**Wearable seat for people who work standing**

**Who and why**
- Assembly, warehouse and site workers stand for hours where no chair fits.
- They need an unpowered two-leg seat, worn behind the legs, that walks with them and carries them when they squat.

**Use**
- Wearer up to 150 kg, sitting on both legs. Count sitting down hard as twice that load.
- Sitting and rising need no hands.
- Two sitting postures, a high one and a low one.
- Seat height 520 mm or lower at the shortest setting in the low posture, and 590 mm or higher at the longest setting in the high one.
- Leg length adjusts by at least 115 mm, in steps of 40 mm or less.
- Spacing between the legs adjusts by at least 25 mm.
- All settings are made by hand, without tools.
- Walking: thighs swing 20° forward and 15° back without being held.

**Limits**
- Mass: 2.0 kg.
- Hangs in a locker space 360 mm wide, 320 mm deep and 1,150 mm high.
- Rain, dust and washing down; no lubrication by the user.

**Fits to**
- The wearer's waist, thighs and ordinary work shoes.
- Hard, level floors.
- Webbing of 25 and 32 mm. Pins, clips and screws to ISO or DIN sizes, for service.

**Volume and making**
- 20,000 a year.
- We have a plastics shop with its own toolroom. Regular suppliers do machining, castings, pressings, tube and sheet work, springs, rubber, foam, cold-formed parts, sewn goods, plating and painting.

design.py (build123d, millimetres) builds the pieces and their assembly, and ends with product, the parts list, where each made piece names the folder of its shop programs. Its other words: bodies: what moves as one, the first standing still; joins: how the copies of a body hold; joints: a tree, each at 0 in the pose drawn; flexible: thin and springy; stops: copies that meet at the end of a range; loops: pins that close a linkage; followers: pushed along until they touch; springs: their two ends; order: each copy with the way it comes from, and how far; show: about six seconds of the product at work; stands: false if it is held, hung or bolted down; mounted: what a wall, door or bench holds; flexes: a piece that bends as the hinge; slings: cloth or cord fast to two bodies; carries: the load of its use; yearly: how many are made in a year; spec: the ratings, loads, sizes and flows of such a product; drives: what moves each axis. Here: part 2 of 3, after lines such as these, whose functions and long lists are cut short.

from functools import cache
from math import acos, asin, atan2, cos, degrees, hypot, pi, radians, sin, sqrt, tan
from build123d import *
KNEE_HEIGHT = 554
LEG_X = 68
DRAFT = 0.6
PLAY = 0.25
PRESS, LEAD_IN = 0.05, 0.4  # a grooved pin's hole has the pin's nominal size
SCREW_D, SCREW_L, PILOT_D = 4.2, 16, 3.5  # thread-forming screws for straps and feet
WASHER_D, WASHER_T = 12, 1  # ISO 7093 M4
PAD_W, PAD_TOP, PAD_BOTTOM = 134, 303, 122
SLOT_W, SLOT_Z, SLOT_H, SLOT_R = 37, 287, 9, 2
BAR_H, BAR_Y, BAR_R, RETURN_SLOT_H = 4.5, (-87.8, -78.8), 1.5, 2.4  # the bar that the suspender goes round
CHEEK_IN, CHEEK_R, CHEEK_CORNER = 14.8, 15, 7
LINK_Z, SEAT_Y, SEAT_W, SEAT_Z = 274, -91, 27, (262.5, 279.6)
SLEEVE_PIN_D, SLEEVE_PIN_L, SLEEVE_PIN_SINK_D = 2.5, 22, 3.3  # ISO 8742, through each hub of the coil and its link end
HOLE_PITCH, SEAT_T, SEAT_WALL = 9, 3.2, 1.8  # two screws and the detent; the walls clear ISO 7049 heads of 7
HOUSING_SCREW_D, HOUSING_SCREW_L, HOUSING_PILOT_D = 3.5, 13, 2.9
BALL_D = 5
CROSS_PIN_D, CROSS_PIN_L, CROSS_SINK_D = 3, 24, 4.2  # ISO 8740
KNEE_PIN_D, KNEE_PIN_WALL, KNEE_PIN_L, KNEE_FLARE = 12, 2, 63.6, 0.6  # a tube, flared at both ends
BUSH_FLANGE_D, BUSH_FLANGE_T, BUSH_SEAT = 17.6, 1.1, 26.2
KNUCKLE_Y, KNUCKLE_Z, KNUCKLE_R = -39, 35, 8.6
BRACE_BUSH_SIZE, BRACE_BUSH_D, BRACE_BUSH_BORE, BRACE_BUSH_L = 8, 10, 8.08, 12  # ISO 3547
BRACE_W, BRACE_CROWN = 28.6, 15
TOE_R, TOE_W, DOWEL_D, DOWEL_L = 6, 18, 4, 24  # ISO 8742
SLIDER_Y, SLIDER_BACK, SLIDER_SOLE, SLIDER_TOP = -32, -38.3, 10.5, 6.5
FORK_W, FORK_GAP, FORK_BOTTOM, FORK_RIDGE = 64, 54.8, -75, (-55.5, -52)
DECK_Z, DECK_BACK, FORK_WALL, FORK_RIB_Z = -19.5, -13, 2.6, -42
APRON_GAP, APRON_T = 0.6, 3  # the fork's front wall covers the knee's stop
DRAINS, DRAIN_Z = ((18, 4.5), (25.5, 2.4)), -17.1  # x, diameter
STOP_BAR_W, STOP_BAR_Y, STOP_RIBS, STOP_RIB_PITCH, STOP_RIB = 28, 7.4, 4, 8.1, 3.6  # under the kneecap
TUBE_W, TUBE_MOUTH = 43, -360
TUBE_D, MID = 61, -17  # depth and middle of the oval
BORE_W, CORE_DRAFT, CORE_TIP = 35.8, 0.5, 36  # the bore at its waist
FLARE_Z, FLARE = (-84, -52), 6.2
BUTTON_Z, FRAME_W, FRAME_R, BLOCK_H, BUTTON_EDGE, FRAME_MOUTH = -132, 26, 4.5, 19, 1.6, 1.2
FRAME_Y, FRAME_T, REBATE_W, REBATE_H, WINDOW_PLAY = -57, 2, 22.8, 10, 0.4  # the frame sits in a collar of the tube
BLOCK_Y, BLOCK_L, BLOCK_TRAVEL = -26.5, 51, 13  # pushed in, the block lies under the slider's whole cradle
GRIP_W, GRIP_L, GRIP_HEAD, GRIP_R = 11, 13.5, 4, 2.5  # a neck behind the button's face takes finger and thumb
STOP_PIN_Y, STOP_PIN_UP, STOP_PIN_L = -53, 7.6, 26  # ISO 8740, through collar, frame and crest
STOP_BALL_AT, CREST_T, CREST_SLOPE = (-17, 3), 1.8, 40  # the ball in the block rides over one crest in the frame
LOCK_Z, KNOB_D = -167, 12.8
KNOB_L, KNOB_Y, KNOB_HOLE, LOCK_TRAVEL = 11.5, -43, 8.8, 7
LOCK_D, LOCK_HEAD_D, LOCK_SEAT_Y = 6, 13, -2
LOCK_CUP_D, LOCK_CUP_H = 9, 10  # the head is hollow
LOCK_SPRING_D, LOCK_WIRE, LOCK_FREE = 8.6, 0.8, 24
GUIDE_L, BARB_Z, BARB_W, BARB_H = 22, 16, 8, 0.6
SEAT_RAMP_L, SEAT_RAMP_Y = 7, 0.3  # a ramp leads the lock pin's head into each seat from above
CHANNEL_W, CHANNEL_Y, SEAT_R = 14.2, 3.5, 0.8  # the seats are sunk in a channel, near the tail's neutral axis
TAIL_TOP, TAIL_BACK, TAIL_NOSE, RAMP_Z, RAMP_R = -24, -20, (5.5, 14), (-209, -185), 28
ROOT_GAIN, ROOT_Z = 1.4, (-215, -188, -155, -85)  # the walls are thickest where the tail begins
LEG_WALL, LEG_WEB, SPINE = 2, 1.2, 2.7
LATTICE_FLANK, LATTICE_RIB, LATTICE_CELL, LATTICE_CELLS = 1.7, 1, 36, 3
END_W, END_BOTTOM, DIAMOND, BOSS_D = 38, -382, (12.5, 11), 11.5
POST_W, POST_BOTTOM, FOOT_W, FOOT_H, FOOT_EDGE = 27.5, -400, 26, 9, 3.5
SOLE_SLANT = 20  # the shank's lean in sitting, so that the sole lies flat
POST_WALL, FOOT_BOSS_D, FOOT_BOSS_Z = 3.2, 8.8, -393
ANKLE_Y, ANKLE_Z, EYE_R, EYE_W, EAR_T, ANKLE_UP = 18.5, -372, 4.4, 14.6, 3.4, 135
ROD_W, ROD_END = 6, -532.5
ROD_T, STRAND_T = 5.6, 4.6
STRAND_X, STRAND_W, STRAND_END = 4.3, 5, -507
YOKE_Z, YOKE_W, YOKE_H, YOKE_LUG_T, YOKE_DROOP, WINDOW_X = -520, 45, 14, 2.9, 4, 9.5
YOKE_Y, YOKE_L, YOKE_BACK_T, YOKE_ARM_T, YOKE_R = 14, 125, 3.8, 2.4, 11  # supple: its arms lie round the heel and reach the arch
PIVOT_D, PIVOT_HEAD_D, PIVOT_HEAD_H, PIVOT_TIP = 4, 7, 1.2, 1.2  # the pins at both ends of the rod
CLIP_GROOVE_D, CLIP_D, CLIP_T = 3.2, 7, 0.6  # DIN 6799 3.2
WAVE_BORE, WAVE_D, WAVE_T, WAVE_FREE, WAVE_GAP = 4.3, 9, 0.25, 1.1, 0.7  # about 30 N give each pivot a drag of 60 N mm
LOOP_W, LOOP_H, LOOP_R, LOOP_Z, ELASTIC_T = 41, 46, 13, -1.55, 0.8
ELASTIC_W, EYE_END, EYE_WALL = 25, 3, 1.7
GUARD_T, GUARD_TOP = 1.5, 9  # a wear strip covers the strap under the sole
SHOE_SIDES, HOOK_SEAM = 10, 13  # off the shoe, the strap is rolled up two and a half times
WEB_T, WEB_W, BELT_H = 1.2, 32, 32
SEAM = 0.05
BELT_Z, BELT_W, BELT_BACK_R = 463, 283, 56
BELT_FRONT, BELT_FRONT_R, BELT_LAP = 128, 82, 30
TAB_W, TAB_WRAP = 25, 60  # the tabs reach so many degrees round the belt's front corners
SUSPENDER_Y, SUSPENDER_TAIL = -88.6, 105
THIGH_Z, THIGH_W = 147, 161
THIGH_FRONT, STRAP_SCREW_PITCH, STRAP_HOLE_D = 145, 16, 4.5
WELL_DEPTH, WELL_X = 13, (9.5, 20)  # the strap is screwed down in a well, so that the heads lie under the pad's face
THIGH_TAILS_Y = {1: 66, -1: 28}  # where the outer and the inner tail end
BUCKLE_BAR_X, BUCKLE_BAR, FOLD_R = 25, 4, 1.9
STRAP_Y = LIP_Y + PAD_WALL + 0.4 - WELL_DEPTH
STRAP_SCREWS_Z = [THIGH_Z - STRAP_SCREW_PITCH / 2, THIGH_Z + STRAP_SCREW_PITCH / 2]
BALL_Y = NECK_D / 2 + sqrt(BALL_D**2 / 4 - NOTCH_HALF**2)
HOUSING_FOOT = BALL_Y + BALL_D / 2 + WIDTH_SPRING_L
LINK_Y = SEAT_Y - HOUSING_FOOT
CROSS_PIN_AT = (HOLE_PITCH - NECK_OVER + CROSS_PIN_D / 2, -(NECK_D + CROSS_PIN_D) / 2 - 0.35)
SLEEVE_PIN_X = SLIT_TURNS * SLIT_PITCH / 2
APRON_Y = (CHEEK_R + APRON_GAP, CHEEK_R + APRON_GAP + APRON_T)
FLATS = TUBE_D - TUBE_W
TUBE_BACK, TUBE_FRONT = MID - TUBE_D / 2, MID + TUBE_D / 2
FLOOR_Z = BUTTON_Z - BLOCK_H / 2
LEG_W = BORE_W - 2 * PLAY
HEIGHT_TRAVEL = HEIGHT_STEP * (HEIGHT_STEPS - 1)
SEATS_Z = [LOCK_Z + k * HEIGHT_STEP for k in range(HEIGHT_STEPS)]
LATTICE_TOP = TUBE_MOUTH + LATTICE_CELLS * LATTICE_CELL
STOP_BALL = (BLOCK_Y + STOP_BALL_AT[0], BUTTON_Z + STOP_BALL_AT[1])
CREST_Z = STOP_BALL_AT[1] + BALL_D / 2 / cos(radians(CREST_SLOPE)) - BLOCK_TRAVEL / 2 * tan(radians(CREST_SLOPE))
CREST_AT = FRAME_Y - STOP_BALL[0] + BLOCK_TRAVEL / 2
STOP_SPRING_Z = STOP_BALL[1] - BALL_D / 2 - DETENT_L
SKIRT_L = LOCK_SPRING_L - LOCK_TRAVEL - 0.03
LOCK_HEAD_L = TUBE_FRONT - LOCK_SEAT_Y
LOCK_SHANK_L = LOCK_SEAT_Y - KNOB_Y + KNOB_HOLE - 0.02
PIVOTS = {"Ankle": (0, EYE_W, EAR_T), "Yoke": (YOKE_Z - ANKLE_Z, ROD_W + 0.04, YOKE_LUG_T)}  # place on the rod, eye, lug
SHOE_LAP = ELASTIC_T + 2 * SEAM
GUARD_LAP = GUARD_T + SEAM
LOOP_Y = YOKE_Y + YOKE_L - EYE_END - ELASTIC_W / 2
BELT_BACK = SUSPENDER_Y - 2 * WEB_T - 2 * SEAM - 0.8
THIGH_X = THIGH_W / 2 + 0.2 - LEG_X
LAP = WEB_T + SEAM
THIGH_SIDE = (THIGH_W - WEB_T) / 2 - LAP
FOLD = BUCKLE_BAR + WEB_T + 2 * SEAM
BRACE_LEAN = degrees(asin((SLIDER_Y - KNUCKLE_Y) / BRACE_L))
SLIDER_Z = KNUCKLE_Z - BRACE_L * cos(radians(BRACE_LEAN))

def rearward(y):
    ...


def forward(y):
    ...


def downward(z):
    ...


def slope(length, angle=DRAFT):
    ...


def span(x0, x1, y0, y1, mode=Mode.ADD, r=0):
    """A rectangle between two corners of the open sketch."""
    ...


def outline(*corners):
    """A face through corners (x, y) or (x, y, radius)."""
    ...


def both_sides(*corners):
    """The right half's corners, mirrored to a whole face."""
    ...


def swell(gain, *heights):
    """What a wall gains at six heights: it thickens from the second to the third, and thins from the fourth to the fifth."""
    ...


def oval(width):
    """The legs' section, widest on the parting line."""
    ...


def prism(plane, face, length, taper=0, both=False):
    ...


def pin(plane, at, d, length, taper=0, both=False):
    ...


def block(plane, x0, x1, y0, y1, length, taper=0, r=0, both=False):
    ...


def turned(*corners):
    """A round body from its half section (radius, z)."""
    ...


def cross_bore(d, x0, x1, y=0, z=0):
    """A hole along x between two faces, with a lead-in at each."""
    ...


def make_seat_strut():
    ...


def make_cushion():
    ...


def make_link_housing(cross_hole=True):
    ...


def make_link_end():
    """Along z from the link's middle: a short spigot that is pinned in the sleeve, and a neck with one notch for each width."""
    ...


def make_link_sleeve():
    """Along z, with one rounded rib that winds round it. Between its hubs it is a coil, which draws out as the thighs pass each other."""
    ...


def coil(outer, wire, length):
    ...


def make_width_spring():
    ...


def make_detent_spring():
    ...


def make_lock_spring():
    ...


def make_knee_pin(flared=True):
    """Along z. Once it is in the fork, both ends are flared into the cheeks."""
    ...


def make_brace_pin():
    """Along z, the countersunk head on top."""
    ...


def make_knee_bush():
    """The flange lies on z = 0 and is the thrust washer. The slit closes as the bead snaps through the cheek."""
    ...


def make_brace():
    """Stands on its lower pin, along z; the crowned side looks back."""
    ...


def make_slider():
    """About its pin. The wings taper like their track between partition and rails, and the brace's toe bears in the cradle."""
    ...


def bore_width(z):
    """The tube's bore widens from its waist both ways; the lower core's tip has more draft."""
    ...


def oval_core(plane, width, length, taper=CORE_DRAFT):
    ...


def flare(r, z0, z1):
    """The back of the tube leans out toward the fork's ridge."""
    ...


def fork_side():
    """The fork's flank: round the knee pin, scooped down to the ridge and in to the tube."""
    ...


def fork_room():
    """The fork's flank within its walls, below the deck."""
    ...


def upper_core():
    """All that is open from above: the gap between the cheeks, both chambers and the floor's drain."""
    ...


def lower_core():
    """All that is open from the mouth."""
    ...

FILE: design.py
def fork_pockets():
    """The fork is hollow from the wearer's side, round the tube."""
    x, front = FORK_W / 2 - FORK_WALL - 0.4, APRON_Y[1] + 1
    with BuildPart() as pockets:
        with BuildSketch(rearward(front)) as room:
            span(-x, x, FORK_BOTTOM + FORK_WALL + 0.4, DECK_Z - FORK_WALL - 0.1)
            span(-x, x, FORK_RIB_Z - 0.8, FORK_RIB_Z + 0.8, Mode.SUBTRACT)
            span(-1.2, 1.2, FORK_BOTTOM, FORK_RIB_Z, Mode.SUBTRACT)
            with Locations((0, FORK_RIB_Z / 2)), GridLocations(STOP_RIB_PITCH, 0, STOP_RIBS, 1):
                Rectangle(STOP_RIB, -FORK_RIB_Z, mode=Mode.SUBTRACT)
            fillet([room.vertices().sort_by_distance((s * STOP_BAR_W / 2, DECK_Z, 0))[0] for s in (1, -1)], 5)
        extrude(amount=front - FORK_RIDGE[0], taper=CORE_DRAFT)
        add(prism(Plane.YZ, fork_room(), FORK_W, both=True), mode=Mode.INTERSECT)
        behind = both_sides((TUBE_W / 2 + 0.4, -TUBE_D - 5), (TUBE_W / 2, MID))
        add(prism(Plane.XY.offset(FORK_BOTTOM), oval(TUBE_W) + behind, -FORK_BOTTOM), mode=Mode.SUBTRACT)
    return pockets.part


def apron_holes():
    """Drains just above the deck, and pockets in the bar between its ribs."""
    front = rearward(APRON_Y[1] + 1)
    drains = [pin(front, (s * x, DRAIN_Z), d, APRON_T + 2.5, 1) for x, d in DRAINS for s in (1, -1)]
    half, middles = (STOP_RIB_PITCH - STOP_RIB) / 2 + 0.1, [(k - STOP_RIBS / 2) * STOP_RIB_PITCH for k in range(1, STOP_RIBS)]
    return drains + [block(front, x - half, x + half, DECK_Z, -CHEEK_R + 1.8, APRON_Y[1] + 1 - TUBE_FRONT, 1, r=1) for x in middles]


def knee_pin_hole():
    r, end = KNEE_PIN_D / 2 + 0.02, KNEE_PIN_L / 2
    sink = [(r, end - KNEE_FLARE), (r + KNEE_FLARE + 0.2, end + 0.2), (r + KNEE_FLARE + 0.2, FORK_W), (0, FORK_W)]
    return turned(*sink, *[(x, -z) for x, z in sink[::-1]]).rotate(Axis.Y, 90)


def stop_pin_hole(y, z):
    """Along x, with a lead-in on the side from which the pin is pressed in."""
    r, face = CROSS_PIN_D / 2, FRAME_W / 2
    mouth = r + LEAD_IN + 0.2
    return Pos(0, y, z) * Rot(0, 90, 0) * turned((0, -face - 1), (r, -face - 1), (r, face - 0.2), (mouth, face + LEAD_IN), (mouth, FORK_W), (0, FORK_W))


@cache
def make_outer_tube():
    with BuildPart() as tube:
        add(prism(Plane.YZ, fork_side(), FORK_W / 2 + 0.2, both=True))
        fillet([e for f in tube.faces().filter_by(Axis.X) for e in f.edges()], 2)
        plan = both_sides((FORK_W / 2 - slope(50), MID - 50), (FORK_W / 2, MID), (FORK_W / 2 - slope(50), MID + 50))
        add(prism(Plane.XY, plan, -2 * FORK_BOTTOM, both=True), mode=Mode.INTERSECT)
        add(fork_pockets(), mode=Mode.SUBTRACT)
        add(prism(Plane.XY.offset(TUBE_MOUTH), oval(TUBE_W), FORK_BOTTOM + 2 - TUBE_MOUTH))
        chamfer(tube.faces().sort_by(Axis.Z)[0].edges(), 0.6)
        add(flare(TUBE_W / 2 - 4, FLARE_Z[0] - 4, FLARE_Z[1] - 2))
        # collars round the button frame and the lock button
        deep = SLIDER_Y - FRAME_Y
        flat = FRAME_W / 2 + 0.15 + slope(deep)
        add(block(rearward(SLIDER_Y), -flat, flat, BUTTON_Z - flat, BUTTON_Z + flat, deep, DRAFT, r=FRAME_R + 0.3))
        add(pin(rearward(TUBE_BACK + 7.5), (0, LOCK_Z), KNOB_D + 3, 8.2, 3))
        add([upper_core(), lower_core()], mode=Mode.SUBTRACT)
        add(apron_holes(), mode=Mode.SUBTRACT)
        window = BLOCK_H / 2 + WINDOW_PLAY
        add(block(forward(FRAME_Y + REBATE_H - 1), -window, window, FLOOR_Z - 0.12, BUTTON_Z + window, 12, DRAFT), mode=Mode.SUBTRACT)
        rebate = REBATE_W / 2
        add(block(forward(FRAME_Y), -rebate, rebate, BUTTON_Z - rebate, BUTTON_Z + rebate, REBATE_H, DRAFT, r=2.4), mode=Mode.SUBTRACT)
        add(stop_pin_hole(STOP_PIN_Y, BUTTON_Z + STOP_PIN_UP), mode=Mode.SUBTRACT)
        add(pin(forward(TUBE_BACK - 2.5), (0, LOCK_Z), KNOB_D + 0.5, 12), mode=Mode.SUBTRACT)
        # the lock pin's head and the guide bush's barb stand in the front wall
        add(pin(rearward(TUBE_FRONT + 1), (0, LOCK_Z), LOCK_HEAD_D + 0.3, 10), mode=Mode.SUBTRACT)
        add(block(rearward(TUBE_FRONT + 1), -BARB_W / 2 - 0.4, BARB_W / 2 + 0.4, TUBE_MOUTH + BARB_Z - 0.1, TUBE_MOUTH + GUIDE_L - 0.5, 6), mode=Mode.SUBTRACT)
        add(knee_pin_hole(), mode=Mode.SUBTRACT)
    return tube.part


@cache
def make_stop_block():
    """About the middle of its front face; its other end is the square button, which is pulled out by its neck."""
    h, ball = BLOCK_H / 2, STOP_BALL_AT[0]
    sole, top = Plane.XY.offset(-h), downward(h)
    neck, head = GRIP_W / 2, GRIP_HEAD - BLOCK_L
    shoulder = head + GRIP_L
    plan = both_sides((h, 0), (h, shoulder, 1), (neck, shoulder, GRIP_R), (neck, head, GRIP_R), (h, head, 1), (h, -BLOCK_L))
    with BuildPart() as stop:
        add(prism(sole, plan, BLOCK_H, DRAFT))
        fillet(stop.faces().sort_by(Axis.Y)[0].edges(), BUTTON_EDGE)
        # bore for ball and spring, and the groove that the frame's crest runs in
        add(pin(top, (0, ball), BALL_D + 0.4, BUTTON_Z + h - STOP_SPRING_Z, DRAFT), mode=Mode.SUBTRACT)
        x = CREST_T / 2 + 0.45
        add(block(top, -x, x, FRAME_Y - FRAME_T - BLOCK_Y - 0.5, 1, h - CREST_Z + 0.5, DRAFT), mode=Mode.SUBTRACT)
        # the stop pin's notch ends the stroke both ways
        at, r = STOP_PIN_Y - BLOCK_Y, CROSS_PIN_D / 2 + slope(h - STOP_PIN_UP)
        notch = h - STOP_PIN_UP + r + PLAY
        add(block(top, -BLOCK_H, BLOCK_H, at - r, at + BLOCK_TRAVEL + r, notch, DRAFT), mode=Mode.SUBTRACT)
        # pockets from below leave upright walls under the slider
        for s in (1, -1):
            add(block(sole, s * 4.2, s * 6.6, -9.5, -3, BLOCK_H - 4.5, DRAFT, r=1), mode=Mode.SUBTRACT)
            add(block(sole, s * 4.2, s * 7.3, shoulder + 2.4, -12, BLOCK_H - notch - 2, DRAFT, r=1), mode=Mode.SUBTRACT)
        with BuildSketch(sole):
            span(-1.1, 1.1, ball + BALL_D, -3, r=1)
            span(-1.8, 1.8, shoulder + 1, ball - BALL_D, r=1)
        extrude(amount=h + CREST_Z - 3.5, taper=DRAFT, mode=Mode.SUBTRACT)
        add(block(sole, 2.6 - neck, neck - 2.6, 2.6 - BLOCK_L, shoulder - 2, BLOCK_H - 2.6, DRAFT, r=1), mode=Mode.SUBTRACT)
    return stop.part


@cache
def make_button_frame():
    """Its flange lies on z = 0, and its spigot is pinned in the tube's collar. The crest throws the stop block in or out, but near its top the block can come to rest."""
    h, spigot = BLOCK_H / 2, REBATE_W / 2 - 0.05
    roof = h + PLAY
    with BuildPart() as frame:
        add(block(Plane.XY, -FRAME_W / 2, FRAME_W / 2, -FRAME_W / 2, FRAME_W / 2, FRAME_T, 1, r=FRAME_R))
        fillet(frame.faces().sort_by(Axis.Z)[-1].edges(), 0.6)
        add(block(downward(0), -spigot, spigot, -spigot, spigot, REBATE_H - 0.2, DRAFT, r=2.4))
        chamfer(frame.faces().sort_by(Axis.Z)[0].edges(), LEAD_IN)
        add(block(Plane.XY.offset(CREST_AT), -roof, roof, -h - 0.05, roof, REBATE_H, -DRAFT, both=True), mode=Mode.SUBTRACT)
        mouth = h + WINDOW_PLAY + FRAME_MOUTH
        add(block(downward(FRAME_T), -mouth, mouth, -mouth, mouth, FRAME_MOUTH + 0.5, 45, r=3), mode=Mode.SUBTRACT)
        # a steeper ramp leads the ball in, and a flat beyond its inner rest keeps it until the pin is in
        run, face = BLOCK_TRAVEL / 2, FRAME_T - 0.1
        foot, nose = CREST_Z + slope(run, CREST_SLOPE), CREST_AT - run - BALL_D / 2
        fin = outline((CREST_Z, CREST_AT, 0.3), (foot, CREST_AT + run), (foot + face - CREST_AT - run, face), (h - 0.2, face), (roof + 0.5, 0),
                      (roof + 0.5, 1 - REBATE_H), (roof + 0.1, 0.2 - REBATE_H), (roof, nose), (foot + 0.1, nose), (foot, CREST_AT - run))
        add(prism(Plane.YZ, fin, CREST_T, both=True) & block(Plane.XY.offset(CREST_AT), -CREST_T / 2, CREST_T / 2, 0, FRAME_W, BLOCK_TRAVEL, DRAFT, both=True))
        add(stop_pin_hole(STOP_PIN_UP, FRAME_Y - STOP_PIN_Y), mode=Mode.SUBTRACT)
    return frame.part


def lock_pin_section():
    r, head = LOCK_D / 2, LOCK_HEAD_D / 2
    cup, floor = LOCK_CUP_D / 2, LOCK_HEAD_L - LOCK_CUP_H
    return [(0, -LOCK_SHANK_L), (r - 0.4, -LOCK_SHANK_L), (r, -LOCK_SHANK_L + 0.7), (r, -0.3), (r + 0.3, 0), (head - 0.5, 0), (head, 0.5),
            (head, LOCK_HEAD_L - 0.6), (head - 0.6, LOCK_HEAD_L), (cup, LOCK_HEAD_L), (cup, floor + 0.8), (cup - 1, floor), (0, floor)]


def make_lock_pin():
    """The underside of the head lies on z = 0."""
    return turned(*lock_pin_section())


@cache
def make_lock_button():
    """The spring's seat lies on z = 0; the skirt round the spring ends the stroke on the partition."""
    r, hole, pocket = KNOB_D / 2, (LOCK_D - PRESS) / 2, LOCK_SPRING_D / 2 + 0.3
    return turned((hole + 0.4, 0), (pocket, 0), (pocket + slope(SKIRT_L, 1), -SKIRT_L), (r + slope(SKIRT_L), -SKIRT_L),
                  (r - slope(KNOB_L), KNOB_L - 0.6, 2.5), (0, KNOB_L), (0, KNOB_HOLE), (hole, KNOB_HOLE), (hole, 2.4))


def guide_bore():
    return oval_core(Plane.XY, round(LEG_W + 2 * PLAY + 2 * slope(GUIDE_L), 2), GUIDE_L, DRAFT)


@cache
def make_guide_bush():
    """Stands in the tube's mouth, on z = 0; its barb is on a finger between two slits."""
    with BuildPart() as bush:
        add(oval_core(Plane.XY, bore_width(TUBE_MOUTH) - 0.06, GUIDE_L, DRAFT))
        chamfer(bush.faces().sort_by(Axis.Z)[-1].edges(), 0.4)
        wall = MID + (bore_width(TUBE_MOUTH + BARB_Z) + FLATS) / 2
        barb = outline((wall - 1.5, BARB_Z), (wall + BARB_H, BARB_Z), (wall + BARB_H, BARB_Z + 0.8), (wall - 1.5, GUIDE_L - 0.5))
        add(prism(Plane.YZ, barb, BARB_W / 2, both=True))
        add(guide_bore(), mode=Mode.SUBTRACT)
        add([block(forward(MID), s * (BARB_W / 2 + 0.3), s * (BARB_W / 2 + 2.3), 6, GUIDE_L + 2, TUBE_D, r=0.9) for s in (1, -1)], mode=Mode.SUBTRACT)
    return bush.part


# ---------------------------------------------------------------- inner leg and foot

def lattice(end_block):
    """The pockets between spine, flanks and diagonal ribs, as seen along y."""
    x, end_x = LEG_W / 2 - LATTICE_FLANK, END_W / 2 - LEG_WALL
    with BuildSketch() as pockets:
        span(-x, x, TUBE_MOUTH + 1, LATTICE_TOP - 1.5)
        for k in range(LATTICE_CELLS):
            with Locations((0, TUBE_MOUTH + (k + 0.5) * LATTICE_CELL)):
                Rectangle(hypot(2 * x, LATTICE_CELL) + 3, LATTICE_RIB, (-1) ** k * degrees(atan2(LATTICE_CELL, 2 * x)), mode=Mode.SUBTRACT)
        with BuildSketch(mode=Mode.PRIVATE) as end:
            span(-end_x, end_x, END_BOTTOM + 2.8, TUBE_MOUTH - 1)
            middle = (TUBE_MOUTH + END_BOTTOM) / 2 + 1
            if end_block:
                for sx in (1, -1):
                    for sz in (1, -1):
                        with Locations((sx * DIAMOND[0], middle)):
                            Rectangle(2 * hypot(*DIAMOND), LATTICE_RIB + 0.5, sz * degrees(atan2(DIAMOND[1], DIAMOND[0])), mode=Mode.SUBTRACT)
                with Locations((0, middle)):
                    Circle(BOSS_D / 2, mode=Mode.SUBTRACT)
            else:
                for x0, x1 in lugs("Ankle"):
                    span(x0 - 0.3, x1 + 0.3, END_BOTTOM, TUBE_MOUTH, Mode.SUBTRACT)
        add(end.sketch)
        span(-SPINE / 2, SPINE / 2, END_BOTTOM, 0, Mode.SUBTRACT)
        if end_block:
            with Locations((0, middle)):
                Circle(BOSS_D / 2 - 2.6)
    return [f for f in pockets.faces() if f.area > 9]


def tail_hollow():
    """The leg's upper part is a shell, open behind; the slot's walls run on down to the lattice."""
    x, slot = LEG_W / 2 - LEG_WALL, LOCK_D / 2 + 0.25
    low, high = LATTICE_TOP + 1.5, TAIL_TOP - LEG_WALL - 0.5
    wall, boss, ribs = slot + LEG_WALL - 0.2, LOCK_HEAD_D + 0.2 + 2 * LEG_WALL, (ROOT_Z[0], *SEATS_Z[:-1:2])
    with BuildPart() as hollow:
        with BuildSketch(forward(TUBE_BACK)):
            add(both_sides(*[(x - gain, z) for gain, z in swell(ROOT_GAIN, low, *ROOT_Z, high)]))
            add(both_sides(*[(wall + gain, z) for gain, z in swell(ROOT_GAIN, low, *ROOT_Z, SEATS_Z[-1])]), mode=Mode.SUBTRACT)
            with Locations((0, SEATS_Z[-1])):
                Circle(wall, mode=Mode.SUBTRACT)
            span(-slot, slot, low, LOCK_Z - wall, r=2)
            for z in ribs:
                span(-LEG_W, LEG_W, z - 0.6, z + 0.6, Mode.SUBTRACT)
        extrude(amount=TUBE_D, taper=CORE_DRAFT)
        inside = oval(LEG_W - 2 * LEG_WALL + 0.1) + both_sides((x + 0.1, TUBE_BACK), (x + 0.05, MID))
        add(prism(Plane.XY.offset(TUBE_MOUTH), inside, -TUBE_MOUTH), mode=Mode.INTERSECT)
        add(lock_channel(LEG_WALL), mode=Mode.SUBTRACT)
        # round the tail's root the ridges are solid
        add(block(forward(CHANNEL_Y - LEG_WALL), -LEG_W, LEG_W, ribs[0], ribs[-1], TUBE_D / 2), mode=Mode.SUBTRACT)
        # a boss behind each seat and its ramp
        with BuildSketch(forward(LOCK_SEAT_Y - LEG_WALL)):
            with Locations(*[(0, z + SEAT_RAMP_L / 4) for z in SEATS_Z[:-1]]):
                SlotCenterToCenter(SEAT_RAMP_L / 2, boss, rotation=90)
            with Locations((0, SEATS_Z[-1])):
                Circle(boss / 2)
        extrude(amount=CHANNEL_Y - LOCK_SEAT_Y + 1, taper=-1, mode=Mode.SUBTRACT)
    return hollow.part


def lock_channel(grow=0):
    """Runs down the leg's front. The two ridges beside it take the tension of sitting, and no seat cuts them."""
    low, high = LATTICE_TOP + 1.5, SEATS_Z[-1] + CHANNEL_W / 2
    with BuildPart() as channel:
        with BuildSketch(rearward(TUBE_FRONT)), Locations((0, (low + high) / 2)):
            SlotOverall(high - low + 2 * grow, CHANNEL_W + 2 * grow, rotation=90)
        extrude(amount=TUBE_FRONT - CHANNEL_Y + grow, taper=1)
    return channel.part


def lock_seats():
    """The lower wall of each seat carries the wearer, and is square; the ramp on the other side lets a closing leg catch."""
    r, deep = LOCK_HEAD_D / 2 + 0.15, CHANNEL_Y + 0.1 - LOCK_SEAT_Y
    start = sqrt(r**2 - (LOCK_D / 2 + 0.3) ** 2)
    seat = forward(LOCK_SEAT_Y) * turned((0, 0), (r, 0, SEAT_R), (r, deep), (0, deep))
    with BuildPart() as ramp:
        with BuildSketch(forward(SEAT_RAMP_Y)), Locations((0, SEAT_RAMP_L / 2)):
            SlotCenterToCenter(SEAT_RAMP_L, 2 * r, rotation=90)
        extrude(amount=deep)
        side = outline((SEAT_RAMP_Y, 0), (SEAT_RAMP_Y, start), (CHANNEL_Y + 0.1, start + SEAT_RAMP_L), (CHANNEL_Y + 0.1, 0))
        add(prism(Plane.YZ, side, LOCK_HEAD_D, both=True), mode=Mode.INTERSECT)
    return [Pos(0, 0, z) * seat for z in SEATS_Z] + [Pos(0, 0, z) * ramp.part for z in SEATS_Z[:-1]]


def under_sole(drop=0):
    """All that lies under the post's slanted end, or so far below it; about the middle of the post, level with its rear edge."""
    rise = slope(POST_W / 2, SOLE_SLANT)
    return prism(Plane.YZ, outline((-2 * POST_W, -3 * rise - drop), (2 * POST_W, 5 * rise - drop), (2 * POST_W, -3 * POST_W), (-2 * POST_W, -3 * POST_W)),
                 2 * POST_W, both=True)


def foot_pilot():
    return pin(Plane.XY.offset(FOOT_BOSS_Z), (0, MID), PILOT_D, SCREW_L - WASHER_T + 0.8, DRAFT)


def foot_socket():
    """The room in the post, round the boss for the foot's screw."""
    x = POST_W / 2 - POST_WALL
    with BuildPart() as room:
        add(block(Plane.XY.offset(POST_BOTTOM), -x, x, MID - x, MID + x, END_BOTTOM - POST_BOTTOM, DRAFT, r=1.5))
        add(pin(downward(END_BOTTOM), (0, MID), FOOT_BOSS_D, END_BOTTOM - FOOT_BOSS_Z, DRAFT), mode=Mode.SUBTRACT)
        add(foot_pilot())
    return room.part

def lugs(end):
    """From and to along x, for the two lugs of a pivot; its wave washer lies on the +x side of the rod."""
    eye, thick = PIVOTS[end][1] / 2, PIVOTS[end][2]
    return (-eye - thick, -eye), (eye + WAVE_GAP, eye + WAVE_GAP + thick)


@cache
def make_inner_leg():
    half = (LEG_W + FLATS) / 2
    with BuildPart() as leg:
        add(prism(Plane.XY.offset(TUBE_MOUTH - 1), oval(LEG_W), TAIL_TOP - TUBE_MOUTH + 1))
        # the tail passes in front of the partition
        front, back = MID + half + 1, MID - half - 1
        clear = outline((TAIL_BACK, TAIL_TOP - TAIL_NOSE[1]), (TAIL_BACK + TAIL_NOSE[0], TAIL_TOP), (front - 3, TAIL_TOP - 0.4), (front, TAIL_TOP - 3.4),
                        (front, 0), (back, 0), (back, RAMP_Z[0] - 1), (TAIL_BACK, RAMP_Z[1], RAMP_R))
        add(prism(Plane.YZ, clear, TUBE_W, both=True), mode=Mode.SUBTRACT)
        # end block and post
        with BuildPart(mode=Mode.PRIVATE) as end:
            add(prism(downward(TUBE_MOUTH), oval(END_W), TUBE_MOUTH - END_BOTTOM))
            fillet(end.faces().sort_by(Axis.Z)[0].edges(), 2)
            add(block(downward(END_BOTTOM), -POST_W / 2, POST_W / 2, MID - POST_W / 2, MID + POST_W / 2, END_BOTTOM - POST_BOTTOM, 1, r=3))
            add(under_sole().translate((0, MID, POST_BOTTOM)), mode=Mode.SUBTRACT)
        add(end.part)
        # lattice on both sides of the middle web
        for plane, faces in ((forward(MID - half - 3), lattice(True)), (rearward(MID + half + 3), lattice(False))):
            extrude([plane * f for f in faces], amount=half + 3 - LEG_WEB / 2, dir=plane.z_dir, taper=CORE_DRAFT, mode=Mode.SUBTRACT)
        add(pin(Plane.XY.offset(END_BOTTOM + 1), (0, MID), PILOT_D + 3.4, FOOT_BOSS_Z + SCREW_L - END_BOTTOM + 0.5))
        add(foot_socket(), mode=Mode.SUBTRACT)
        # the tail has a slot with a seat for each height
        add(tail_hollow(), mode=Mode.SUBTRACT)
        add(lock_channel(), mode=Mode.SUBTRACT)
        with BuildSketch(forward(TAIL_BACK - 0.5)), Locations((0, LOCK_Z + HEIGHT_TRAVEL / 2)):
            SlotCenterToCenter(HEIGHT_TRAVEL, LOCK_D + 0.6, rotation=90)
        extrude(amount=half + 2, taper=CORE_DRAFT, mode=Mode.SUBTRACT)
        add(lock_seats(), mode=Mode.SUBTRACT)
        # ears for the ankle rod, under a roof that stops it
        root, up = MID + half - 6, radians(ANKLE_UP - 90)
        roof = ANKLE_Z + EYE_R + 0.6
        brow = ANKLE_Y + ((roof - ANKLE_Z) * cos(up) - ROD_T / 2) / sin(up)
        ear = outline((root, ANKLE_Z - 5.6), (ANKLE_Y + 5.2, ANKLE_Z - 5.2, 5), (ANKLE_Y + 5.2, roof + 2.6, 4), (root, roof + 3))
        add([prism(Plane.YZ.offset(x), ear, EAR_T) for x, _ in lugs("Ankle")])
        add(prism(Plane.YZ, outline((MID, roof - 0.35), (brow, roof), (brow, roof + 2), (MID, roof + 2.35)), EYE_W / 2 + 1.5, both=True))
        add(pin(Plane.YZ, (ANKLE_Y, ANKLE_Z), PIVOT_D - PRESS, TUBE_W, both=True), mode=Mode.SUBTRACT)
    return leg.part


def foot_counterbore():
    return pin(Plane.XY.offset(-FOOT_H), (0, 0), WASHER_D + 1, FOOT_H + FOOT_BOSS_Z - POST_BOTTOM, 1)


@cache
def make_foot():
    """The spigot fills the post up to its roof, so that the whole sole is backed. The washer holds it by the rim of its hole."""
    x, spigot, high = FOOT_W / 2 + 0.1, POST_W / 2 - POST_WALL - 0.05, END_BOTTOM - POST_BOTTOM
    with BuildPart() as foot:
        add(block(downward(high / 2 + 2), -x, x, -x, x, high + FOOT_H, DRAFT, r=4.5) & under_sole())
        add(under_sole(FOOT_H), mode=Mode.SUBTRACT)
        fillet(foot.faces().filter_by(lambda f: f.normal_at().Z < -0.5).edges(), FOOT_EDGE)
        add(block(Plane.XY, -spigot, spigot, -spigot, spigot, high, DRAFT, r=1.5) - under_sole(1))
        add([pin(Plane.XY, (0, 0), FOOT_BOSS_D + 0.1, high), foot_counterbore()], mode=Mode.SUBTRACT)
    return foot.part


# ---------------------------------------------------------------- ankle

@cache
def make_ankle_rod():
    """Hangs from its eye at the origin; turned over, it serves the other leg."""
    with BuildPart() as rod:
        for x, width, thick, end in ((0, ROD_W, ROD_T, ROD_END), (STRAND_X, STRAND_W, STRAND_T, STRAND_END)):
            with BuildPart():
                with BuildSketch(), Locations((x, 0)):
                    SlotOverall(width, thick)
                tip = extrude(amount=end - ANKLE_Z)
                fillet(tip.faces().sort_by(Axis.Z)[0].edges(), 1.4)
        for z, width, _ in PIVOTS.values():
            add(pin(Plane.YZ, (0, z), 2 * EYE_R, width / 2, both=True))
            add(cross_bore(PIVOT_D + PLAY, -width / 2, width / 2, 0, z), mode=Mode.SUBTRACT)
    return rod.part


def clip_groove(end):
    face = lugs(end)[1][1]
    return face, face + CLIP_T + 0.05


def pivot_pin_section(end):
    r, head, seat, tip = PIVOT_D / 2, PIVOT_HEAD_D / 2, lugs(end)[0][0], clip_groove(end)[1] + PIVOT_TIP
    top = seat - PIVOT_HEAD_H
    return [(0, top), (head - 0.3, top), (head, top + 0.3), (head, seat), (r, seat), (r, tip - 0.6), (r - LEAD_IN, tip), (0, tip)]


def pivot_pin(end):
    """Along z from the rod's middle. It is fast in the lugs, between its head and a clip, and the rod turns on it."""
    near, far = clip_groove(end)
    with BuildPart() as part:
        add(turned(*pivot_pin_section(end)))
        add(coil(2 * PIVOT_D, PIVOT_D - CLIP_GROOVE_D / 2, far - near).translate((0, 0, near)), mode=Mode.SUBTRACT)
    return part.part


def make_ankle_pin():
    return pivot_pin("Ankle")


def make_yoke_pin():
    return pivot_pin("Yoke")


def yoke_windows():
    with BuildPart() as room:
        with BuildSketch(forward(YOKE_Y - 0.5)), Locations((WINDOW_X, 0), (-WINDOW_X, 0)):
            SlotOverall(YOKE_H - 3.4, 3, rotation=90)
        extrude(amount=YOKE_W / 2)
    return room.part


@cache
def make_heel_yoke():
    """About its pin. The shoe strap runs through an eye at the end of each arm, which takes three layers and the sole guard."""
    x, tip = YOKE_W / 2, YOKE_Y + YOKE_L
    slot = (LOOP_W / 2 - 3.5 * SHOE_LAP - GUARD_LAP - 0.25, LOOP_W / 2 + 0.35)
    eye, inside, lip = tip - ELASTIC_W - 2 * EYE_END, x - YOKE_ARM_T, slot[0] - EYE_WALL
    plan = both_sides((x, YOKE_Y, YOKE_R), (x, tip, 1.5), (lip, tip, 1.5), (lip, eye, 2), (inside, eye - 3, 2),
                      (inside, YOKE_Y + YOKE_BACK_T, YOKE_R - YOKE_ARM_T))
    with BuildPart() as yoke:
        add(prism(Plane.XY, plan, YOKE_H / 2, DRAFT, both=True))
        add([block(plane, s * slot[0], s * slot[1], eye + EYE_END - 0.5, tip - EYE_END + 0.5, YOKE_H / 2, DRAFT)
             for s in (1, -1) for plane in (Plane.XY.offset(-YOKE_H / 2), downward(YOKE_H / 2))], mode=Mode.SUBTRACT)
        add(yoke_windows(), mode=Mode.SUBTRACT)
        # a lug on each side of the rod
        lug = outline((-EYE_R, -EYE_R, EYE_R - 0.2), (YOKE_Y + 1, -EYE_R), (YOKE_Y + 1, EYE_R), (-EYE_R, EYE_R, EYE_R - 0.2))
        for x0, x1 in lugs("Yoke"):
            add(block(Plane.XY, x0, x1, -YOKE_Y, 2 * YOKE_Y, YOKE_H, DRAFT, both=True) & prism(Plane.YZ, lug, x, both=True))
        add(pin(Plane.YZ, (0, 0), PIVOT_D - PRESS, x, both=True), mode=Mode.SUBTRACT)
    return yoke.part


# ---------------------------------------------------------------- harness
# A strap is given by the corners (x, y, radius) of its middle line; its width lies along z.

def band(corners, width, thick=WEB_T):
    with BuildPart() as strap:
        with BuildLine():
            path = FilletPolyline(*[c[:2] for c in corners], radius=[c[2] for c in corners[1:-1]])
        a, b = Vector(*corners[0][:2]), Vector(*corners[1][:2])
        with BuildSketch(Plane(a, x_dir=(0, 0, 1), z_dir=b - a)):
            Rectangle(width, thick)
        sweep(path=path)
    return strap.part


def fold(x, y, way, tail):
    """From height y round a buckle's bar at x, and back down onto itself; way is the direction it comes from."""
    out, top, lap = x - way * FOLD / 2, y + FOLD, y + LAP
    return [(out, y, FOLD_R), (out, top, FOLD_R), (x + way * 3.5, top, 4), (x + way * 10, lap, 4), (x + way * tail, lap, 0)]


def wrap(x, y, r, angle, run):
    """A strap that runs along +x bends away at (x, y) by that angle, and runs on: its corner and its end."""
    a = radians(angle)
    corner = x + r * tan(a / 2)
    on = corner - x + run
    return [(corner, y, r), (corner + on * cos(a), y - on * sin(a), 0)]


def thigh_corners():
    """From the floor of the well up to the pad's face, and outward along it."""
    y = STRAP_Y + WEB_T / 2 + 0.02
    return [(WELL_X[0], y, 4), (WELL_X[1], y + WELL_DEPTH + 1, 4), (THIGH_X + THIGH_SIDE, y + WELL_DEPTH + 18.2, 58)]


def thigh_end(way):
    """From the loop's side to the buckle, round its bar, and back along the loop: the tail that lets it out."""
    knee, turn, r, side_r = 58, radians(52), 39, 34
    y = THIGH_FRONT - (THIGH_SIDE - knee) * tan(turn)
    corners = [(THIGH_SIDE, y, side_r), (knee, THIGH_FRONT, r), *fold(BUCKLE_BAR_X, THIGH_FRONT, 1, 0)[:-1],
               (knee + LAP * tan(turn / 2), THIGH_FRONT + LAP, r + LAP), (THIGH_SIDE + LAP, y + LAP * tan((radians(90) - turn) / 2), side_r + LAP),
               (THIGH_SIDE + LAP, THIGH_TAILS_Y[way], 0)]
    return [(THIGH_X + way * x, y, radius) for x, y, radius in corners]


def thigh_path():
    corners = thigh_corners()
    (x0, y0, _), (x1, y1, _) = corners[1:]
    inner = THIGH_X - THIGH_SIDE
    return [*thigh_end(-1)[::-1], (inner, y0 + (-inner - x0) * (y1 - y0) / (x1 - x0), 14), *[(-x, y, r) for x, y, r in corners[1::-1]], *corners, *thigh_end(1)]


@cache
def make_thigh_strap():
    with BuildPart() as strap:
        add(band(thigh_path(), WEB_W))
        add([pin(forward(STRAP_Y - 1), (0, z - THIGH_Z), STRAP_HOLE_D, 4) for z in STRAP_SCREWS_Z], mode=Mode.SUBTRACT)
    return strap.part


def belt_path():
    x, under = (BELT_W - WEB_T) / 2, BELT_FRONT - LAP
    return [(0, BELT_FRONT, 0), (x, BELT_FRONT, BELT_FRONT_R), (x, BELT_BACK, BELT_BACK_R), (-x, BELT_BACK, BELT_BACK_R),
            (-x, BELT_FRONT, BELT_FRONT_R), (-12, BELT_FRONT, 10), (-4, under, 10), (BELT_LAP, under, 0)]


@cache
def make_waist_belt():
    return band(belt_path(), BELT_H)


def tab_path():
    """From its seam on the belt round the buckle's bar; the tail that lets the belt out lies doubled on it."""
    x, a, run = (BELT_W - WEB_T) / 2 - BELT_FRONT_R, radians(TAB_WRAP), 6
    top = 2 * LAP + 0.5
    shift = (FOLD + LAP - top) / sin(a)
    sewn = wrap(x, 0, BELT_FRONT_R + LAP, TAB_WRAP, run)
    out, out_end = wrap(x, LAP, BELT_FRONT_R + 2 * LAP, TAB_WRAP, run)
    back, back_end = wrap(x + shift, top, BELT_FRONT_R + LAP + top, TAB_WRAP, run - shift * cos(a))
    return [*sewn[::-1], *fold(BUCKLE_BAR_X, 0, 1, 0)[:-1], out, (*out_end[:2], FOLD_R), (*back_end[:2], FOLD_R), back, (BUCKLE_BAR_X + 16, top, 0)]


@cache
def make_buckle_tab():
    return band(tab_path(), TAB_W)


def suspender_path():
    """x is height here, y depth: round the pad's bar below, round the adjuster's above."""
    low = SLOT_Z - BAR_H - WEB_T / 2 - 0.2
    y, turn, lap = SUSPENDER_Y, BAR_Y[1] + WEB_T / 2 + 0.2, SUSPENDER_Y + LAP
    return [(PAD_TOP + 50, lap, 0), (PAD_TOP + 6, lap, 10), (SLOT_Z + 2, turn, 6), (low, turn, FOLD_R), (low, y, FOLD_R),
            *fold(BELT_Z + 6, y, -1, SUSPENDER_TAIL)]


@cache
def make_suspender():
    return band(suspender_path(), WEB_W)


def shoe_corner(k):
    """The rolled strap's corners, counted from its outer end on top; each side lies a quarter of a layer further in."""
    step = SHOE_LAP / 4
    flank, level = (k + 1, k) if k % 2 == 0 else (k, k + 1)
    x = ((LOOP_W - ELASTIC_T) / 2 - GUARD_LAP - (flank + 1) * step) * (-1 if flank % 4 == 1 else 1)
    y = ((LOOP_H - ELASTIC_T - GUARD_LAP) / 2 - (level + 1) * step) * (1 if level % 4 == 0 else -1)
    return x, y + GUARD_LAP / 2 - 3 * step, LOOP_R - GUARD_LAP - k * step


def shoe_path():
    """Unrolled, it goes under the sole, up through both eyes and over the instep."""
    corners = [shoe_corner(k) for k in range(SHOE_SIDES)]
    return [(HOOK_SEAM / 2, corners[0][1], 0), *corners, (HOOK_SEAM / 2, corners[-1][1], 0)]


def hook_path():
    """Sewn on the strap's outer end; its hooks hold anywhere on the strap's looped face."""
    x, y, r = shoe_corner(-1)
    top = y + ELASTIC_T + SEAM
    return [(-HOOK_SEAM / 2, top, 0), (x + GUARD_LAP, top, r + GUARD_LAP), (x + GUARD_LAP, LOOP_R - LOOP_H / 2, 0)]


def guard_path():
    """Sewn on the strap's outer face along its two ends, which turn up round the sole's edges."""
    out = (ELASTIC_T + GUARD_T) / 2 + SEAM
    (left, y, r1), (right, _, r2) = shoe_corner(1), shoe_corner(2)
    return [(left - out, GUARD_TOP, 0), (left - out, y - out, r1 + out), (right + out, y - out, r2 + out), (right + out, GUARD_TOP, 0)]


@cache
def make_sole_guard():
    return band(guard_path(), ELASTIC_W, GUARD_T)


@cache
def make_hook_tab():
    return band(hook_path(), ELASTIC_W, ELASTIC_T)


@cache
def make_shoe_strap():
    return band(shoe_path(), ELASTIC_W, ELASTIC_T)


# ---------------------------------------------------------------- bought parts

def buckle_eye(width):
    """The end of a buckle half, with the bar that the webbing goes round."""
    half, h = width / 2, BUCKLE_BAR / 2
    with BuildPart() as eye:
        add(block(Plane.XY, BUCKLE_BAR_X - h, BUCKLE_BAR_X + h, -h, h, half + 1, r=1.35, both=True))
        add([block(Plane.XY.offset(z), 16, BUCKLE_BAR_X + h + 1, -h - 0.5, h + 0.5, 2.5, r=2) for z in (half + 0.5, -half - 3)])
    return eye.part


@cache
def make_buckle_socket(width):
    with BuildPart() as socket:
        add(block(Plane.XZ.offset(-5), -12, 18, -width / 2 - 3, width / 2 + 3, 8, r=3))
        add(block(Plane.XZ.offset(-3.6), -12, 15, -width / 2 - 1.2, width / 2 + 1.2, 5.2), mode=Mode.SUBTRACT)
        add([pin(Plane.XZ, (5, s * (width / 2 + 5)), 16, 10, both=True) for s in (1, -1)], mode=Mode.SUBTRACT)
        add(buckle_eye(width))
    return socket.part


@cache
def make_buckle_plug(width):
    half = width / 2
    with BuildPart() as plug:
        add(block(Plane.XZ.offset(-5), 12.05, 18, -half - 3, half + 3, 8, r=1))
        with BuildSketch(Plane.XZ.offset(-3.5)):
            span(-8, 13, -2, 2)
            for s in (1, -1):
                add(outline(*[(x, s * (half + out)) for x, out in ((13, -1.4), (13, 1), (2, 1), (2, 2.6), (-2, 1), (-11, -1.4))]))
        extrude(amount=5)
        add(buckle_eye(width))
    return plug.part


@cache
def make_adjuster():
    """A sew-on ladder adjuster: its bar lies along z at the origin, its flange toward -y."""
    h, half, back = BUCKLE_BAR / 2, WEB_W / 2, BELT_BACK + WEB_T / 2 + 0.02 - SUSPENDER_Y - FOLD / 2
    with BuildPart() as adjuster:
        add(block(Plane.XY, -h, h, -h, h, half + 1, r=1.35, both=True))
        add([block(Plane.XY.offset(z), -16, 10, back, h + 1, 2.5) for z in (half + 0.5, -half - 3)])
        add(block(Plane.XY, 6, 10, back, h + 1, half + 1, both=True))
        # the tab that pinches the tail
        add(block(Plane.XY, -16, -12, -h + LAP, h + 1, half + 1, r=1, both=True))
        add(block(Plane.XY, -22, 10, back, back + 1.2, half + 3, both=True))
    return adjuster.part


@cache
def make_grooved_pin(d, length, share=1 / 3):
    """Three grooves run along the middle share of its length."""
    with BuildPart() as dowel:
        Cylinder(d / 2, length, align=(Align.CENTER, Align.CENTER, Align.MIN))
        chamfer(dowel.edges().filter_by(GeomType.CIRCLE), d / 10)
        with BuildSketch(Plane.XY.offset(length / 2)), PolarLocations(d / 2, 3, 60):
            Rectangle(d / 10, d / 10, rotation=45)
        extrude(amount=share * length / 2, both=True, mode=Mode.SUBTRACT)
    return dowel.part


def make_brace_bush():
    r, bore = BRACE_BUSH_D / 2, BRACE_BUSH_BORE / 2
    return turned((bore, 0), (r - 0.3, 0), (r, 0.6), (r, BRACE_BUSH_L), (bore, BRACE_BUSH_L))


def make_wave_washer():
    """At its free height, about the middle of the gap that flattens it; its crown bears on the rod."""
    bow = WAVE_FREE - WAVE_T
    r = (WAVE_D**2 / 4 + bow**2) / (2 * bow) + WAVE_T
    with BuildPart() as washer:
        with BuildSketch(Plane.YZ), Locations((0, r - WAVE_FREE / 2)):
            Circle(r)
            Circle(r - WAVE_T, mode=Mode.SUBTRACT)
        extrude(amount=WAVE_D, both=True)
        Cylinder(WAVE_D / 2, 2 * WAVE_FREE, mode=Mode.INTERSECT)
        Cylinder(WAVE_BORE / 2, 2 * WAVE_FREE, mode=Mode.SUBTRACT)
    return washer.part


@cache
def make_tapping_screw(d, length):
    head, high = 0.95 * d, 0.83 * d
    with BuildPart() as screw:
        add(turned((0, -length), (0.1 * d, -length), (d / 2, 0.8 * d - length), (d / 2, 0), (head, 0), (head, 0.58 * high), (0.68 * head, high), (0, high)))
        with BuildSketch(Plane.XY.offset(high)):
            Rectangle(d, 0.2 * d)
            Rectangle(0.2 * d, d)
        extrude(amount=-0.55 * high, mode=Mode.SUBTRACT)
    return screw.part


def make_housing_screw():
    return make_tapping_screw(HOUSING_SCREW_D, HOUSING_SCREW_L)


def make_washer():
    return coil(WASHER_D, (WASHER_D - 4.3) / 2, WASHER_T)


def make_ball():
    with BuildPart() as ball:
        Sphere(BALL_D / 2)
    return ball.part


def make_e_clip():
    with BuildPart() as clip:
        add(coil(CLIP_D, (CLIP_D - CLIP_GROOVE_D) / 2, CLIP_T))
        add(block(Plane.XY, 0, CLIP_D, -0.42 * CLIP_GROOVE_D, 0.42 * CLIP_GROOVE_D, CLIP_T), mode=Mode.SUBTRACT)
    return clip.part


# ---------------------------------------------------------------- places

SIDES = {1: "left", 2: "right"}
ALONG_X, TO_FRONT, TO_BACK = Rot(0, 90, 0), Rot(-90, 0, 0), Rot(90, 0, 0)


def sign(n):
    return -1 if n == 1 else 1


def leg(n, x=0, y=0, z=0):
    """A place on leg n, measured from its knee."""
    return Pos(sign(n) * LEG_X + x, y, KNEE_HEIGHT + z)


def point(n, x=0, y=0, z=0):
    return [sign(n) * LEG_X + x, y, KNEE_HEIGHT + z]


def inward(n):
    """Turns a piece over for the right leg, so that its +x looks to the middle."""
    return Rot(0, 0 if n == 1 else 180, 0)


def outward(n):
    return Rot(0, 180 if n == 1 else 0, 0)


def housing(n):
    return leg(n, 0, LINK_Y, LINK_Z) * inward(n)


def heel(n):
    return leg(n, 0, ANKLE_Y, YOKE_Z) * Rot(-YOKE_DROOP, 0, 0)


def pivot(n, end, x=0):
    return leg(n, x, ANKLE_Y, ANKLE_Z + PIVOTS[end][0]) * ALONG_X


def thigh_loop(n):
    return leg(n, 0, 0, THIGH_Z) * outward(n)


def suspender(n):
    return leg(n) * Rot(0, -90, 0)


LINK = Pos(0, LINK_Y, KNEE_HEIGHT + LINK_Z) * ALONG_X
BELT = Pos(0, 0, KNEE_HEIGHT + BELT_Z)
TAB_Y = BELT_FRONT + LAP
BELT_BUCKLE = BELT * Pos(0, TAB_Y + FOLD / 2, 0)
THIGH_BUCKLE = Pos(THIGH_X, THIGH_FRONT + FOLD / 2, 0)
TURNED = Rot(0, 180, 0)

if __name__ == "__main__":
    assembly = Compound(children=[
        *[LINK * outward(n) * make_link_end() for n in SIDES],  # Link end
        LINK * make_link_sleeve(),  # Link sleeve-1
        *[LINK * Pos(-SLEEVE_PIN_L / 2, 0, sign(n) * SLEEVE_PIN_X) * ALONG_X * make_grooved_pin(SLEEVE_PIN_D, SLEEVE_PIN_L) for n in SIDES],  # Sleeve pin
        *[housing(n) * make_link_housing() for n in SIDES],  # Link housing
        *[housing(n) * Pos(*CROSS_PIN_AT, -CROSS_PIN_L / 2) * make_grooved_pin(CROSS_PIN_D, CROSS_PIN_L, 1) for n in SIDES],  # Cross pin
        *[housing(n) * Pos(HOLE_PITCH, BALL_Y, 0) * make_ball() for n in SIDES],  # Detent ball
        *[housing(n) * Pos(HOLE_PITCH, HOUSING_FOOT, 0) * TO_BACK * make_width_spring() for n in SIDES],  # Width spring
        *[housing(n) * Pos(x, HOUSING_FOOT + SEAT_T, 0) * TO_FRONT * make_housing_screw() for n in SIDES for x in (-HOLE_PITCH, 0)],  # Housing screw
        *[leg(n) * make_seat_strut() for n in SIDES],  # Seat strut
        *[leg(n) * make_cushion() for n in SIDES],  # Cushion
        *[leg(n) * Rot(0, s * 90, 0) * Pos(0, 0, BUSH_SEAT) * make_knee_bush() for n in SIDES for s in (-1, 1)],  # Knee bush
        *[leg(n) * ALONG_X * make_knee_pin() for n in SIDES],  # Knee pin
        *[leg(n, 0, SLIDER_Y, SLIDER_Z) * Rot(BRACE_LEAN, 0, 0) * make_brace() for n in SIDES],  # Brace
        *[leg(n, 0, KNUCKLE_Y, KNUCKLE_Z) * ALONG_X * make_brace_pin() for n in SIDES],  # Brace pin
        *[leg(n, s * (BRACE_W / 2 - BRACE_BUSH_L), KNUCKLE_Y, KNUCKLE_Z) * Rot(0, s * 90, 0) * make_brace_bush() for n in SIDES for s in (-1, 1)],  # Brace bush
        *[leg(n, 0, SLIDER_Y, SLIDER_Z) * make_slider() for n in SIDES],  # Slider
        *[leg(n, -DOWEL_L / 2, SLIDER_Y, SLIDER_Z) * ALONG_X * make_grooved_pin(DOWEL_D, DOWEL_L) for n in SIDES],  # Slider pin
        *[leg(n) * make_outer_tube() for n in SIDES],  # Outer tube
        *[leg(n, 0, BLOCK_Y, BUTTON_Z) * make_stop_block() for n in SIDES],  # Stop block
        *[leg(n, 0, FRAME_Y, BUTTON_Z) * TO_BACK * make_button_frame() for n in SIDES],  # Button frame
        *[leg(n, -STOP_PIN_L / 2, STOP_PIN_Y, BUTTON_Z + STOP_PIN_UP) * ALONG_X * make_grooved_pin(CROSS_PIN_D, STOP_PIN_L, 1) for n in SIDES],  # Stop pin
        *[leg(n, 0, *STOP_BALL) * make_ball() for n in SIDES],  # Detent ball
        *[leg(n, 0, STOP_BALL[0], STOP_SPRING_Z) * make_detent_spring() for n in SIDES],  # Detent spring
        *[leg(n, 0, LOCK_SEAT_Y, LOCK_Z) * TO_FRONT * make_lock_pin() for n in SIDES],  # Lock pin
        *[leg(n, 0, KNOB_Y, LOCK_Z) * TO_FRONT * make_lock_spring() for n in SIDES],  # Lock spring
        *[leg(n, 0, KNOB_Y, LOCK_Z) * TO_BACK * make_lock_button() for n in SIDES],  # Lock button
        *[leg(n, 0, 0, TUBE_MOUTH) * make_guide_bush() for n in SIDES],  # Guide bush
        *[leg(n) * make_inner_leg() for n in SIDES],  # Inner leg
        *[leg(n, 0, MID, POST_BOTTOM) * make_foot() for n in SIDES],  # Foot
        *[leg(n, 0, MID, FOOT_BOSS_Z) * TURNED * make_washer() for n in SIDES],  # Washer
        *[leg(n, 0, MID, FOOT_BOSS_Z - WASHER_T) * TURNED * make_tapping_screw(SCREW_D, SCREW_L) for n in SIDES],  # Foot screw
        *[pivot(n, "Ankle") * make_ankle_pin() for n in SIDES],  # Ankle pin
        *[leg(n, 0, ANKLE_Y, ANKLE_Z) * Rot(0, 0, 180 * (n - 1)) * make_ankle_rod() for n in SIDES],  # Ankle rod
        *[heel(n) * make_heel_yoke() for n in SIDES],  # Heel yoke
        *[pivot(n, "Yoke") * make_yoke_pin() for n in SIDES],  # Yoke pin
        *[pivot(n, end, (PIVOTS[end][1] + WAVE_GAP) / 2) * make_wave_washer() for end in PIVOTS for n in SIDES],  # Wave washer
        *[pivot(n, end, clip_groove(end)[0]) * Rot(0, 0, 180) * make_e_clip() for end in PIVOTS for n in SIDES],  # Pivot clip
        *[heel(n) * Pos(0, LOOP_Y, LOOP_Z) * TO_BACK * make_shoe_strap() for n in SIDES],  # Shoe strap
        *[heel(n) * Pos(0, LOOP_Y, LOOP_Z) * TO_BACK * make_hook_tab() for n in SIDES],  # Hook tab
        *[heel(n) * Pos(0, LOOP_Y, LOOP_Z) * TO_BACK * make_sole_guard() for n in SIDES],  # Sole guard
        *[thigh_loop(n) * make_thigh_strap() for n in SIDES],  # Thigh strap
        *[thigh_loop(n) * THIGH_BUCKLE * make_buckle_socket(WEB_W) for n in SIDES],  # Thigh buckle socket
        *[thigh_loop(n) * THIGH_BUCKLE * TURNED * make_buckle_plug(WEB_W) for n in SIDES],  # Thigh buckle plug
        *[leg(n, 0, STRAP_Y + WEB_T + 0.02, z) * TO_FRONT * make_washer() for n in SIDES for z in STRAP_SCREWS_Z],  # Washer
        *[leg(n, 0, STRAP_Y + WEB_T + 0.02 + WASHER_T, z) * TO_FRONT * make_tapping_screw(SCREW_D, SCREW_L) for n in SIDES for z in STRAP_SCREWS_Z],  # Strap screw
        *[suspender(n) * make_suspender() for n in SIDES],  # Suspender
        *[suspender(n) * Pos(BELT_Z + 6, SUSPENDER_Y + FOLD / 2, 0) * make_adjuster() for n in SIDES],  # Adjuster
        BELT * make_waist_belt(),  # Waist belt-1
        *[BELT * Pos(0, TAB_Y, 0) * outward(n) * make_buckle_tab() for n in SIDES],  # Buckle tab
        BELT_BUCKLE * make_buckle_socket(TAB_W),  # Belt buckle socket-1
        BELT_BUCKLE * TURNED * make_buckle_plug(TAB_W),  # Belt buckle plug-1
    ])


# ---------------------------------------------------------------- product

def made(name, material, finish, **more):
    return {name: {"folder": name.lower().replace(" ", "_"), "material": material, "finish": finish, **more}}


def buckle(name, width, grams):
    return {f"{name} buckle {half}": {"bought": f"dual-adjust side-release buckle {width} mm", "material": ACETAL, "finish": BLACK, "grams": grams}
            for half in ("socket", "plug")}


def grooved(standard, d, length):
    grams = round(0.00785 * pi * d**2 / 4 * length, 1)
    return {"bought": f"grooved pin ISO {standard} {d}x{length} A2", "material": "stainless steel 304", "finish": STAINLESS, "grams": grams}


def copies(n, *names):
    return [f"{name}-{n}" for name in names]


def pair(n, name, first=0):
    return [f"{name}-{first + 2 * n - 1}", f"{name}-{first + 2 * n}"]


def bodies(n):
    side = SIDES[n]
    return {
        f"{side} thigh": copies(n, "Seat strut", "Brace pin", "Cushion", "Link housing", "Cross pin", "Width spring", "Thigh strap", "Thigh buckle socket", "Thigh buckle plug")
        + pair(n, "Housing screw") + pair(n, "Knee bush") + pair(n, "Strap screw") + pair(n, "Washer", 2),
        f"{side} width ball": copies(n, "Detent ball"),
        f"{side} shank": copies(n, "Outer tube", "Knee pin", "Button frame", "Stop pin", "Lock spring", "Guide bush"),
        f"{side} brace": copies(n, "Brace", "Slider pin") + pair(n, "Brace bush"),
        f"{side} slider": copies(n, "Slider"),
        f"{side} stop": copies(n, "Stop block", "Detent spring"),
        f"{side} stop ball": copies(n + 2, "Detent ball"),
        f"{side} lock": copies(n, "Lock pin", "Lock button"),
        f"{side} leg": copies(n, "Inner leg", "Foot", "Washer", "Foot screw", "Ankle pin", "Wave washer", "Pivot clip"),
        f"{side} rod": copies(n, "Ankle rod"),
        f"{side} yoke": copies(n, "Heel yoke", "Shoe strap", "Hook tab", "Sole guard", "Yoke pin") + copies(n + 2, "Wave washer", "Pivot clip"),
    }


def joins(n):
    fixed = [("Cushion", "Seat strut", "glue"), ("Cross pin", "Link housing", "press"), ("Brace pin", "Seat strut", "press"),
             ("Knee pin", "Outer tube", "stake"), ("Hook tab", "Shoe strap", "sew"), ("Sole guard", "Shoe strap", "sew"), ("Slider pin", "Brace", "press"),
             ("Stop pin", "Outer tube", "press"), ("Stop pin", "Button frame", "press"), ("Guide bush", "Outer tube", "snap"), ("Lock button", "Lock pin", "press"),
             ("Ankle pin", "Inner leg", "press"), ("Pivot clip", "Ankle pin", "snap"), ("Yoke pin", "Heel yoke", "press"), ("Sleeve pin", "Link end", "press"),
             ("Thigh strap", "Thigh buckle socket", "linked"), ("Thigh strap", "Thigh buckle plug", "linked"), ("Suspender", "Adjuster", "linked"),
             ("Shoe strap", "Heel yoke", "tie"),  # threaded through both eyes and closed on itself
             ("Suspender", "Seat strut", "sew")]  # it goes round the pad's bar and is sewn to itself
    return [*[[*copies(n, a, b), how] for a, b, how in fixed], *[[bush, f"Seat strut-{n}", "snap"] for bush in pair(n, "Knee bush")],
            *[[bush, f"Brace-{n}", "press"] for bush in pair(n, "Brace bush")], [f"Pivot clip-{n + 2}", f"Yoke pin-{n}", "snap"],
            ["Link sleeve-1", f"Link end-{n}", "press"], [f"Adjuster-{n}", "Waist belt-1", "sew"], [f"Buckle tab-{n}", "Waist belt-1", "sew"],
            [f"Buckle tab-{n}", f"Belt buckle {'plug' if n == 1 else 'socket'}-1", "linked"]]
